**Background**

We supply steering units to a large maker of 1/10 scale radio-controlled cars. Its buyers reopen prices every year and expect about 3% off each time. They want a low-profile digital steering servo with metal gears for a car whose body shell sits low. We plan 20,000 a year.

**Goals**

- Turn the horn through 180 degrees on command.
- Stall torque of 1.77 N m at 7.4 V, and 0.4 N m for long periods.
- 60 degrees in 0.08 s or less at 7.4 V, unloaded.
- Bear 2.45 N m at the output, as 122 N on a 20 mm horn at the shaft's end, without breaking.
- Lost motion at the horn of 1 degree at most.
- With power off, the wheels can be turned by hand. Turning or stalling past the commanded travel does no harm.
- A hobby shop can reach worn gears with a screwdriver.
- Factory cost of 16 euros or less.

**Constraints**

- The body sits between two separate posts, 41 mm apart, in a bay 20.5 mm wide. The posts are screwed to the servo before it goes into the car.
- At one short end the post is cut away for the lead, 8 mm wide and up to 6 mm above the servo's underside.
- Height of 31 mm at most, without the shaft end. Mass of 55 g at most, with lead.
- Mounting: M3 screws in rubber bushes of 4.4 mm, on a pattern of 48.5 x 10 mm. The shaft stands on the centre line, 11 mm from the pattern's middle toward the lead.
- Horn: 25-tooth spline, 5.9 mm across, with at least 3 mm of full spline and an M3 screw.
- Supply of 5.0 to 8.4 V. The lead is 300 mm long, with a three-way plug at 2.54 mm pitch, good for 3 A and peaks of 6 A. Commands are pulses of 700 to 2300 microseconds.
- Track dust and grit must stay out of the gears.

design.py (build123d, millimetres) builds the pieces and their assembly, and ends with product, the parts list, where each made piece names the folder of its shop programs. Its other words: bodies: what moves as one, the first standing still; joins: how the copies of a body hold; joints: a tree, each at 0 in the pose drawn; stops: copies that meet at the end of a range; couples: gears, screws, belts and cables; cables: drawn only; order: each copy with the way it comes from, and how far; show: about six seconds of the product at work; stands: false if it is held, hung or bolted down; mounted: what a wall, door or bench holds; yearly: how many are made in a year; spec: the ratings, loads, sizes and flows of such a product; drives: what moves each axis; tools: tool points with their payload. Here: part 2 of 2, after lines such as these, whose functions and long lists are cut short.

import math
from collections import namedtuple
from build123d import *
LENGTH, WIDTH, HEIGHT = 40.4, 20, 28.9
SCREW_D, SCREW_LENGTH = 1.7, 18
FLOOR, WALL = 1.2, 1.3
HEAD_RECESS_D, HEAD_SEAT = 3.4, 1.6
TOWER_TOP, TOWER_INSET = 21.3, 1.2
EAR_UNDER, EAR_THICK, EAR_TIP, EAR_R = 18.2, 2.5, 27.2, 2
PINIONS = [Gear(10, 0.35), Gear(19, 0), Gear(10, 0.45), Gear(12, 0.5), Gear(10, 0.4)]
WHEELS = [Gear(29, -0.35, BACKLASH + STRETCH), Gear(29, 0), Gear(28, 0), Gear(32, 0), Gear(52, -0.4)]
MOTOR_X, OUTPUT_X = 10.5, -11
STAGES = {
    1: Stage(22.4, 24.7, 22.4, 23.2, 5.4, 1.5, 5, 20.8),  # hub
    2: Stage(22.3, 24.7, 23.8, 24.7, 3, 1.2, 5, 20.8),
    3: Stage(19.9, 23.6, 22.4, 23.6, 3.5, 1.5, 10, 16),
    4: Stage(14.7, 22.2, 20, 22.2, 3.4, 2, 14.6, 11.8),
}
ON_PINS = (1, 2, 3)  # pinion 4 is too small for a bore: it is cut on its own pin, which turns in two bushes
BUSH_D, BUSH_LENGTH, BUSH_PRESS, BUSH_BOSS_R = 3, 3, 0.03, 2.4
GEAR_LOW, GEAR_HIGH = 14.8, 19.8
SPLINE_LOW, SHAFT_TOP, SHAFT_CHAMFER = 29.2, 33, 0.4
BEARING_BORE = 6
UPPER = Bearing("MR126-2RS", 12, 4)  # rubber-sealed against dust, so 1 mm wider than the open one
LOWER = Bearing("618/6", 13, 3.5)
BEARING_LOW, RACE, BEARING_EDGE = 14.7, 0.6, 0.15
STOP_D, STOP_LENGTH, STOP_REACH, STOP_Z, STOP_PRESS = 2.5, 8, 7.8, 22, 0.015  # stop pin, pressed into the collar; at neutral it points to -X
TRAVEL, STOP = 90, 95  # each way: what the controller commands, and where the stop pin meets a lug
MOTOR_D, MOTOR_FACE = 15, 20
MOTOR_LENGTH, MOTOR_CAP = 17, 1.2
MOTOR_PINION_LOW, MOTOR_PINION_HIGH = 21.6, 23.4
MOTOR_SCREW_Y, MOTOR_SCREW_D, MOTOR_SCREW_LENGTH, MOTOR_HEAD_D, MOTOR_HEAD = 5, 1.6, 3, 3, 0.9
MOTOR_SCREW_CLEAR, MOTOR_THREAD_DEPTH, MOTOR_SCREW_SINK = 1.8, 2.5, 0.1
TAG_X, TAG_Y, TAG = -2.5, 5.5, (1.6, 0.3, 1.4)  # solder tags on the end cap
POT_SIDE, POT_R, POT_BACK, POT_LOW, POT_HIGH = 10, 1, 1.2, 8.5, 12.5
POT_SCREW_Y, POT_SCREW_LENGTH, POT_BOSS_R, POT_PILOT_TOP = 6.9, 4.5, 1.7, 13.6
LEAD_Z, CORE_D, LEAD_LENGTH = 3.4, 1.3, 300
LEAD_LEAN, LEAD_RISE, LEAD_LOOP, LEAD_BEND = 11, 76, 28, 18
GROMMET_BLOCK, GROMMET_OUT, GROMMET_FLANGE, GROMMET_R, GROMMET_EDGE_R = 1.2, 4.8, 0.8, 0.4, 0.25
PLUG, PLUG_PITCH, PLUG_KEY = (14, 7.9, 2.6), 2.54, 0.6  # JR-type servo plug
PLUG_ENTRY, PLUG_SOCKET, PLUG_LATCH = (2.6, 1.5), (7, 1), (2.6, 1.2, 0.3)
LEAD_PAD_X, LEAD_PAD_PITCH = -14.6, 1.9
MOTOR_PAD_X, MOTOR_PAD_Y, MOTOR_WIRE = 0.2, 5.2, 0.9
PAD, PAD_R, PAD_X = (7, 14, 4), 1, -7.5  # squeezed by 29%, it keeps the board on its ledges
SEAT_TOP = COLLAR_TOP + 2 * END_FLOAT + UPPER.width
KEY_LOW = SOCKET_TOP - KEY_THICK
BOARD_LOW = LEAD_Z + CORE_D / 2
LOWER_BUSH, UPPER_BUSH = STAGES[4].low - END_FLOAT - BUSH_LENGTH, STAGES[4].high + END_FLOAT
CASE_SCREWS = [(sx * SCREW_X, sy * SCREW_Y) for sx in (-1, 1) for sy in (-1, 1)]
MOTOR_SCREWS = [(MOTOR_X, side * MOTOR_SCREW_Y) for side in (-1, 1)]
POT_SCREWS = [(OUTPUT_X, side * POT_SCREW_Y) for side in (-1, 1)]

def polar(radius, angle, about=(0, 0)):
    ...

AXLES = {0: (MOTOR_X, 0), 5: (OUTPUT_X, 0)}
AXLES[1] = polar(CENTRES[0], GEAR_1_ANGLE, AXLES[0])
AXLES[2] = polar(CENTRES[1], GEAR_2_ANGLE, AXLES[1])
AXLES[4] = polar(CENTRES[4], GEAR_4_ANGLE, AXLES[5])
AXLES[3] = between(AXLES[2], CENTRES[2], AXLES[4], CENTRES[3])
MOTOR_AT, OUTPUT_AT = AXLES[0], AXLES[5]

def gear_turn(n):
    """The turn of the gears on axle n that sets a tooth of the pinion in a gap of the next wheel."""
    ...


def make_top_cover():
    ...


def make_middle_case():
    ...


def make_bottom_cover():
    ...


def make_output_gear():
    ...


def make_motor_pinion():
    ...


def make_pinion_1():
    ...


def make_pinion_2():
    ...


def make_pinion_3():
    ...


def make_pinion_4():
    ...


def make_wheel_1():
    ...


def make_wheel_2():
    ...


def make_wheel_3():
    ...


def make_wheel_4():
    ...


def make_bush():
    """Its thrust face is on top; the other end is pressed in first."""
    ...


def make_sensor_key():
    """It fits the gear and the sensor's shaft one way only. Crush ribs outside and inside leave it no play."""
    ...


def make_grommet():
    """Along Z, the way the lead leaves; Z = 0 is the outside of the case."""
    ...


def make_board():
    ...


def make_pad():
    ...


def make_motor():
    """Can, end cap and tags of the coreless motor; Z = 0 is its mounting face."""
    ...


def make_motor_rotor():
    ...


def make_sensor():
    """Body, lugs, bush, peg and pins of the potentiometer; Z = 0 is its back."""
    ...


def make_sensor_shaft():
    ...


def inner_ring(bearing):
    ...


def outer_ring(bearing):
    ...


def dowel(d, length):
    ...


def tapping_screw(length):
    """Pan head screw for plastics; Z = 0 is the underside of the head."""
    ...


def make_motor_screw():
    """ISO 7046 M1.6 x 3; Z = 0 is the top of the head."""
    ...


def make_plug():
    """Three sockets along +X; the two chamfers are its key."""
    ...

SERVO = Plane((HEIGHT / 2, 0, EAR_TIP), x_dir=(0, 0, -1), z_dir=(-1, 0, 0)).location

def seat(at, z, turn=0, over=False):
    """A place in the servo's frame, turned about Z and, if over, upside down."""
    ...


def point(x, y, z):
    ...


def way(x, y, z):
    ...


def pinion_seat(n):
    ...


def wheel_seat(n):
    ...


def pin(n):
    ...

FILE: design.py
def lead_course():
    """The lead's middle line as (x, z, heading) from the grommet's tip: up, over, down to the floor and along it."""
    course = [(HEIGHT / 2 - LEAD_Z, EAR_TIP + LENGTH / 2 + GROMMET_OUT, 90)]
    used = 0

    def run(length, turn=0):
        nonlocal used
        x, z, angle = course[-1]
        chord = length * (math.sin(math.radians(turn / 2)) / math.radians(turn / 2) if turn else 1)
        course.append((*polar(chord, angle - turn / 2, (x, z)), angle - turn))
        used += length

    run(LEAD_BEND * math.radians(LEAD_LEAN), LEAD_LEAN)
    run(LEAD_RISE)
    for turn in (90 - LEAD_LEAN, 90):
        run(LEAD_LOOP * math.radians(turn), turn)
    run(course[-1][1] - LEAD_BEND - PLUG[2] / 2)
    run(LEAD_BEND * math.pi / 2, 90)
    run(LEAD_LENGTH - used)
    return course


COURSE = lead_course()
PLUG_AT = Location((COURSE[-1][0], 0, 0), (0, 0, 180))


def core(k, finish):
    """Core k of the flat lead (-1, 0 or 1 along the servo's Y), from its pad under the board into the plug."""
    inside = [(LEAD_PAD_X, k * LEAD_PAD_PITCH), (WALL + GROMMET_FLANGE - LENGTH / 2, k * CORE_D)]
    through = [["case", point(x, y, LEAD_Z), way(-1, 0, 0)] for x, y in inside]
    through += [["case", [x, -k * CORE_D, z], [polar(1, a)[0], 0, polar(1, a)[1]]] for x, z, a in COURSE[:-1]]
    end, _, _ = COURSE[-1]
    through += [["case", [x, -k * PLUG_PITCH, PLUG[2] / 2], [-1, 0, 0]] for x in (end, end - PLUG_ENTRY[0])]
    return {"d": CORE_D, "finish": finish, "through": through}


def motor_wire(side, finish):
    """From the motor's tag to its hole in the board, in a half circle that leaves it slack."""
    tag_x, low = MOTOR_X + TAG_X, MOTOR_FACE - MOTOR_LENGTH - TAG[2] / 2
    bend = (tag_x - MOTOR_PAD_X) / 2
    stations = [((tag_x, side * (TAG_Y - TAG[1] / 2), low), (0, -side, 0)), ((tag_x - bend, side * (MOTOR_PAD_Y - bend), low), (-1, 0, 0)),
                ((MOTOR_PAD_X, side * MOTOR_PAD_Y, BOARD_LOW - MOTOR_WIRE / 2), (0, side, 0))]
    return {"d": MOTOR_WIRE, "finish": finish, "through": [["case", point(*p), way(*d)] for p, d in stations]}


if __name__ == "__main__":
    case_screw, sensor_screw, motor_screw = tapping_screw(SCREW_LENGTH), tapping_screw(POT_SCREW_LENGTH), make_motor_screw()
    bush = make_bush()
    assembly = Compound(children=[
        SERVO * make_middle_case(),  # Middle case-1
        SERVO * make_top_cover(),  # Top cover-1
        SERVO * make_bottom_cover(),  # Bottom cover-1
        *[seat(at, HEAD_SEAT, 45, True) * case_screw for at in CASE_SCREWS],  # Case screw
        seat(MOTOR_AT, MOTOR_FACE) * make_motor(),  # Motor-1
        seat(MOTOR_AT, MOTOR_FACE) * make_motor_rotor(),  # Motor rotor-1
        *[seat(at, TOWER_TOP - MOTOR_SCREW_SINK) * motor_screw for at in MOTOR_SCREWS],  # Motor screw
        seat(MOTOR_AT, MOTOR_PINION_HIGH, gear_turn(0), True) * make_motor_pinion(),  # Motor pinion-1
        pin(1),  # First pin-1
        pin(2),  # Second pin-1
        pin(3),  # Third pin-1
        seat(AXLES[4], LOWER_BUSH) * bush,  # Bush-1
        seat(AXLES[4], UPPER_BUSH + BUSH_LENGTH, 0, True) * bush,  # Bush-2
        wheel_seat(1) * make_wheel_1(),  # First wheel-1
        wheel_seat(2) * make_wheel_2(),  # Second wheel-1
        wheel_seat(3) * make_wheel_3(),  # Third wheel-1
        wheel_seat(4) * make_wheel_4(),  # Fourth wheel-1
        pinion_seat(1) * make_pinion_1(),  # First pinion-1
        pinion_seat(2) * make_pinion_2(),  # Second pinion-1
        pinion_seat(3) * make_pinion_3(),  # Third pinion-1
        pinion_seat(4) * make_pinion_4(),  # Fourth pinion-1
        seat(OUTPUT_AT, GEAR_LOW) * make_output_gear(),  # Output gear-1
        seat((OUTPUT_X - STOP_REACH, 0), STOP_Z) * Rot(0, 90, 0) * dowel(STOP_D, STOP_LENGTH),  # Stop pin-1
        seat(OUTPUT_AT, BEARING_LOW) * inner_ring(LOWER),  # Lower bearing inner ring-1
        seat(OUTPUT_AT, BEARING_LOW) * outer_ring(LOWER),  # Lower bearing outer ring-1
        seat(OUTPUT_AT, SEAT_TOP - UPPER.width) * inner_ring(UPPER),  # Upper bearing inner ring-1
        seat(OUTPUT_AT, SEAT_TOP - UPPER.width) * outer_ring(UPPER),  # Upper bearing outer ring-1
        seat(OUTPUT_AT, KEY_LOW) * make_sensor_key(),  # Sensor key-1
        seat(OUTPUT_AT, POT_LOW) * make_sensor(),  # Potentiometer-1
        seat(OUTPUT_AT, POT_LOW) * make_sensor_shaft(),  # Potentiometer shaft-1
        *[seat(at, POT_LOW, 0, True) * sensor_screw for at in POT_SCREWS],  # Sensor screw
        seat((0, 0), BOARD_LOW) * make_board(),  # Control board-1
        seat((PAD_X, 0), (FLOOR + BOARD_LOW - PAD[2]) / 2) * make_pad(),  # Insulating pad-1
        SERVO * Plane((-LENGTH / 2, 0, LEAD_Z), x_dir=(0, 1, 0), z_dir=(-1, 0, 0)).location * make_grommet(),  # Grommet-1
        PLUG_AT * make_plug(),  # Plug-1
    ])

ORDINAL = {1: "First", 2: "Second", 3: "Third", 4: "Fourth"}
SHAFT = way(0, 0, 1)
ABOVE, BELOW = {"from": way(0, 0, 1), "travel": 30}, {"from": way(0, 0, -1), "travel": 30}
JOINTS = ["motor", *(f"gear {n}" for n in STAGES), "output"]
DRIVERS = ["Motor pinion-1", *(f"{ORDINAL[n]} pinion-1" for n in STAGES)]
DRIVEN = [*(f"{ORDINAL[n]} wheel-1" for n in STAGES), "Output gear-1"]
MOTOR = "coreless DC motor 15 x 17, 7.4 V, rated 1.3 A, 25000 rpm free, 15.5 mNm at stall"
SENSOR = "rotary potentiometer 5 kOhm linear, 10 mm, 220 degree track, D shaft, 3 board pins"
CASE = {"material": "PA6-GF30", "finish": "#1c1c1e plastic"}
STEEL = {"material": "stainless steel 420", "finish": "stainless steel"}
BRASS = {"material": "brass C360", "finish": "brass"}


def ball_bearing(size, grams, kind="open"):
    return {"bought": f"{kind} ball bearing {size.name}, {BEARING_BORE} x {size.d} x {size.width}", "material": "bearing steel 100Cr6", "finish": "steel", "grams": grams}


def hard_pin(d, length):
    return {"bought": f"hardened and ground dowel pin ISO 8734 {d}x{length}", "material": "bearing steel 100Cr6", "finish": "steel"}


def tapping(length):
    return {"bought": f"TAPPING {SCREW_D}x{length}", "finish": "blackened steel"}


product = {
    "name": "Low-profile metal-gear digital servo",
    "yearly": 20000,
    "pieces": {
        "Top cover": {"folder": "top_cover", **CASE},
        "Middle case": {"folder": "middle_case", **CASE},
        "Bottom cover": {"folder": "bottom_cover", **CASE},
        "Output gear": {"folder": "output_gear", **STEEL},
        **{f"{ORDINAL[n]} pinion": {"folder": f"pinion_{n}", **STEEL} for n in STAGES},
        **{f"{ORDINAL[n]} wheel": {"folder": f"wheel_{n}", **BRASS} for n in STAGES},
        "Bush": {"folder": "bush", **BRASS},
        "Motor pinion": {"folder": "motor_pinion", **BRASS},
        "Sensor key": {"folder": "sensor_key", "material": "PA6", "finish": "white plastic"},
        "Grommet": {"folder": "grommet", "material": "TPE", "finish": "black rubber"},
        "Insulating pad": {"folder": "pad", "material": "foam", "finish": "dark grey foam"},
        "Control board": {"folder": "board", "material": "FR4", "finish": "green plastic"},
        "Motor": {"bought": MOTOR, "material": "steel", "finish": "nickel", "grams": 14,
                  "threads": [{"male": False, "d": MOTOR_SCREW_D, "pitch": 0.35, "from": [0, y, 0], "to": [0, y, -MOTOR_THREAD_DEPTH]} for _, y in MOTOR_SCREWS]},
        "Motor rotor": {"bought": MOTOR, "material": "steel", "finish": "steel"},
        "Motor screw": {"bought": "countersunk screw ISO 7046 M1.6x3 with locking patch", "material": "steel", "finish": "blackened steel",
                        "threads": [{"male": True, "d": MOTOR_SCREW_D, "pitch": 0.35, "from": [0, 0, -MOTOR_HEAD], "to": [0, 0, -MOTOR_SCREW_LENGTH]}]},
        "Potentiometer": {"bought": SENSOR, "material": "PBT-GF30", "finish": "#1f5f3a plastic", "grams": 1.1},
        "Potentiometer shaft": {"bought": SENSOR, "material": "brass", "finish": "brass", "grams": 0.3},
        "Upper bearing inner ring": ball_bearing(UPPER, 0.4, "rubber-sealed"),
        "Upper bearing outer ring": ball_bearing(UPPER, 1.2, "rubber-sealed"),
        "Lower bearing inner ring": ball_bearing(LOWER, 0.35),
        "Lower bearing outer ring": ball_bearing(LOWER, 1.55),
        **{f"{ORDINAL[n]} pin": hard_pin(STAGES[n].pin, STAGES[n].pin_length) for n in ON_PINS},
        "Stop pin": hard_pin(STOP_D, STOP_LENGTH),
        "Case screw": tapping(SCREW_LENGTH),
        "Sensor screw": tapping(POT_SCREW_LENGTH),
        "Plug": {"bought": "JR-type servo plug, 3 crimp sockets at 2.54 mm, 3 A, 6 A peak", "material": "PA6", "finish": "black plastic", "grams": 0.6},
    },
    "bodies": {
        "case": ["Middle case-1"],
        "motor": ["Motor rotor-1", "Motor pinion-1"],
        **{f"gear {n}": [f"{ORDINAL[n]} pinion-1", f"{ORDINAL[n]} wheel-1"] for n in STAGES},
        "output": ["Output gear-1", "Stop pin-1", "Sensor key-1", "Potentiometer shaft-1", "Lower bearing outer ring-1", "Upper bearing inner ring-1"],
    },
    # The gear pins are a push fit, shut in between two blind holes. Each bearing is also shut in, by a shoulder on each ring.
    "joins": [
        ["Motor pinion-1", "Motor rotor-1", "press"],
        *[[f"{ORDINAL[n]} wheel-1", f"{ORDINAL[n]} pinion-1", "press"] for n in STAGES],
        ["Bush-1", "Middle case-1", "press"],
        ["Bush-2", "Top cover-1", "press"],
        ["Stop pin-1", "Output gear-1", "press"],
        ["Sensor key-1", "Output gear-1", "press"],
        ["Sensor key-1", "Potentiometer shaft-1", "press"],
        ["Lower bearing outer ring-1", "Output gear-1", "press"],
        ["Upper bearing outer ring-1", "Top cover-1", "press"],
        ["Potentiometer-1", "Control board-1", "solder"],
        ["Insulating pad-1", "Control board-1", "glue"],
    ],
    "joints": [
        {"name": "output", "type": "hinge", "on": "case", "moves": "output", "at": point(*OUTPUT_AT, GEAR_HIGH), "axis": SHAFT, "range": [-STOP, STOP]},
        *[{"name": JOINTS[n], "type": "hinge", "on": "case", "moves": JOINTS[n], "at": point(*AXLES[n], MOTOR_PINION_HIGH), "axis": SHAFT} for n in (4, 3, 2, 1, 0)],
    ],
    "stops": [{"joint": "output", "at": side * STOP, "between": ["Stop pin-1", "Top cover-1"]} for side in (-1, 1)],
    "couples": [{"follows": JOINTS[n], "drive": JOINTS[n + 1], "ratio": -WHEELS[n].teeth / PINIONS[n].teeth, "between": [DRIVERS[n], DRIVEN[n]]}
                for n in (4, 3, 2, 1, 0)],
    # At 7.4 V, with 0.11 Ohm in lead, bridge and shunt: 14.3 mN m (5.1 A) x 172 x 0.73 = 1.8 N m at stall, a quarter of it for long;
    # 25000 rpm / 172 = 0.07 s for 60 degrees. At 8.4 V the stall torque is 2.0 N m (5.8 A). Teeth and bores leave 0.5 degrees of lost motion.
    # With 122 N on the horn the lower and upper bearing carry 396 and 244 N, against static ratings of 440 and 295.
    # The brass flanks of wheels 3 and 4 bear 590 MPa at the rated torque and 1250 at stall: they bed in, and are the servo's wearing parts.
    "drives": [{"joint": "output", "by": ["Motor-1", "Motor rotor-1"], "rated": 0.45, "peak": 2.0, "speed": 857, "brake": False}],
    "tools": [{"on": "Output gear-1", "at": point(*OUTPUT_AT, SHAFT_TOP), "payload_kg": 2.3}],
    # Rails: VBAT, 5.0 to 8.4 V and 5.8 A at stall, from the receiver by the red and brown cores (22 AWG) to J1.
    #        4.0 V, 10 mA, from regulator U2, for controller U1 and the potentiometer.
    # Command: 700 to 2300 us pulses by the orange core to J1 and U1. Without pulses or supply the bridge is off; there is no stop button.
    # Motor: H-bridge Q1, Q2, Q4 and Q5 (12 A switches), by two 24 AWG wires from J2. Its current returns through the 10 mOhm shunt R9:
    #        U1's comparator ends each pulse at 6 A, also in a reversal. U1's program, which is not part of this design, sums the current's square
    #        over time, reads the chip's own thermometer, and falls back to the motor's rated 1.3 A after half a second of stall.
    # Potentiometer: RV1, by its three pins to U1's converter. The stops keep the wiper 15 degrees from the track's ends; R8 makes an open wiper read 0 V.
    "cables": [
        core(1, "#5a3028 plastic"), core(0, "#d8281e plastic"), core(-1, "#f5a818 plastic"),
        motor_wire(1, "#d8281e plastic"), motor_wire(-1, "black plastic"),
    ],
    # Teeth, pins and bushes are greased as they go in. The board drops over its pegs and the sensor's pins; pins and wires are then soldered from the open side.
    "order": [
        {"put": ["Middle case-1"]},
        {"group": "motor", "steps": [{"put": ["Motor-1", "Motor rotor-1"]}, {"put": ["Motor pinion-1"], **ABOVE}]},
        {"put": ["@motor"], **BELOW},
        {"put": ["Motor screw-1", "Motor screw-2"], **ABOVE},
        {"put": ["Potentiometer-1", "Potentiometer shaft-1"], **BELOW},
        {"put": ["Sensor screw-1", "Sensor screw-2"], **BELOW},
        {"put": ["Bush-1", *(f"{ORDINAL[n]} pin-1" for n in ON_PINS)], **ABOVE},
        {"group": "output", "steps": [{"put": ["Output gear-1"]}, {"put": ["Stop pin-1"], "from": way(-1, 0, 0), "travel": 10}, {"put": ["Sensor key-1"], **BELOW},
                                      {"put": ["Lower bearing inner ring-1", "Lower bearing outer ring-1"], **BELOW}]},
        {"put": ["@output"], **ABOVE},
        *[step for n in (4, 3, 1, 2) for step in (
            {"group": f"gear {n}", "steps": [{"put": [f"{ORDINAL[n]} pinion-1"]}, {"put": [f"{ORDINAL[n]} wheel-1"], **(BELOW if n == 1 else ABOVE)}]},
            {"put": [f"@gear {n}"], **ABOVE})],
        {"group": "cover", "steps": [{"put": ["Top cover-1"]}, {"put": ["Bush-2"], **BELOW},
                                     {"put": ["Upper bearing inner ring-1", "Upper bearing outer ring-1"], **BELOW}]},
        {"put": ["@cover"], **ABOVE},
        {"put": ["Control board-1"], **BELOW},
        {"put": ["Grommet-1"], **BELOW},
        {"put": ["Insulating pad-1"], **BELOW},
        {"put": ["Bottom cover-1"], **BELOW},
        {"put": [f"Case screw-{k}" for k in (1, 2, 3, 4)], **BELOW},
        {"put": ["Plug-1"], "from": [0, 0, 1], "travel": 10},
    ],
    "show": [{"move": {"output": TRAVEL}, "seconds": 1.2}, {"move": {"output": -TRAVEL}, "seconds": 2}, {"move": {"output": 30}, "seconds": 1.2},
             {"move": {"output": -30}, "seconds": 0.8}, {"move": {"output": 0}, "seconds": 0.8}],
    "stands": False,
    "mounted": ["Top cover-1"],
    "spec": {"grams": 49.5, "volts": 7.4,
             "loads": [{"joint": "output", "newton_metres": 2.45},
                       {"on": "Output gear-1", "newtons": 122, "way": way(0, 1, 0), "at": point(*OUTPUT_AT, SHAFT_TOP)}]},  # on a 20 mm horn
}
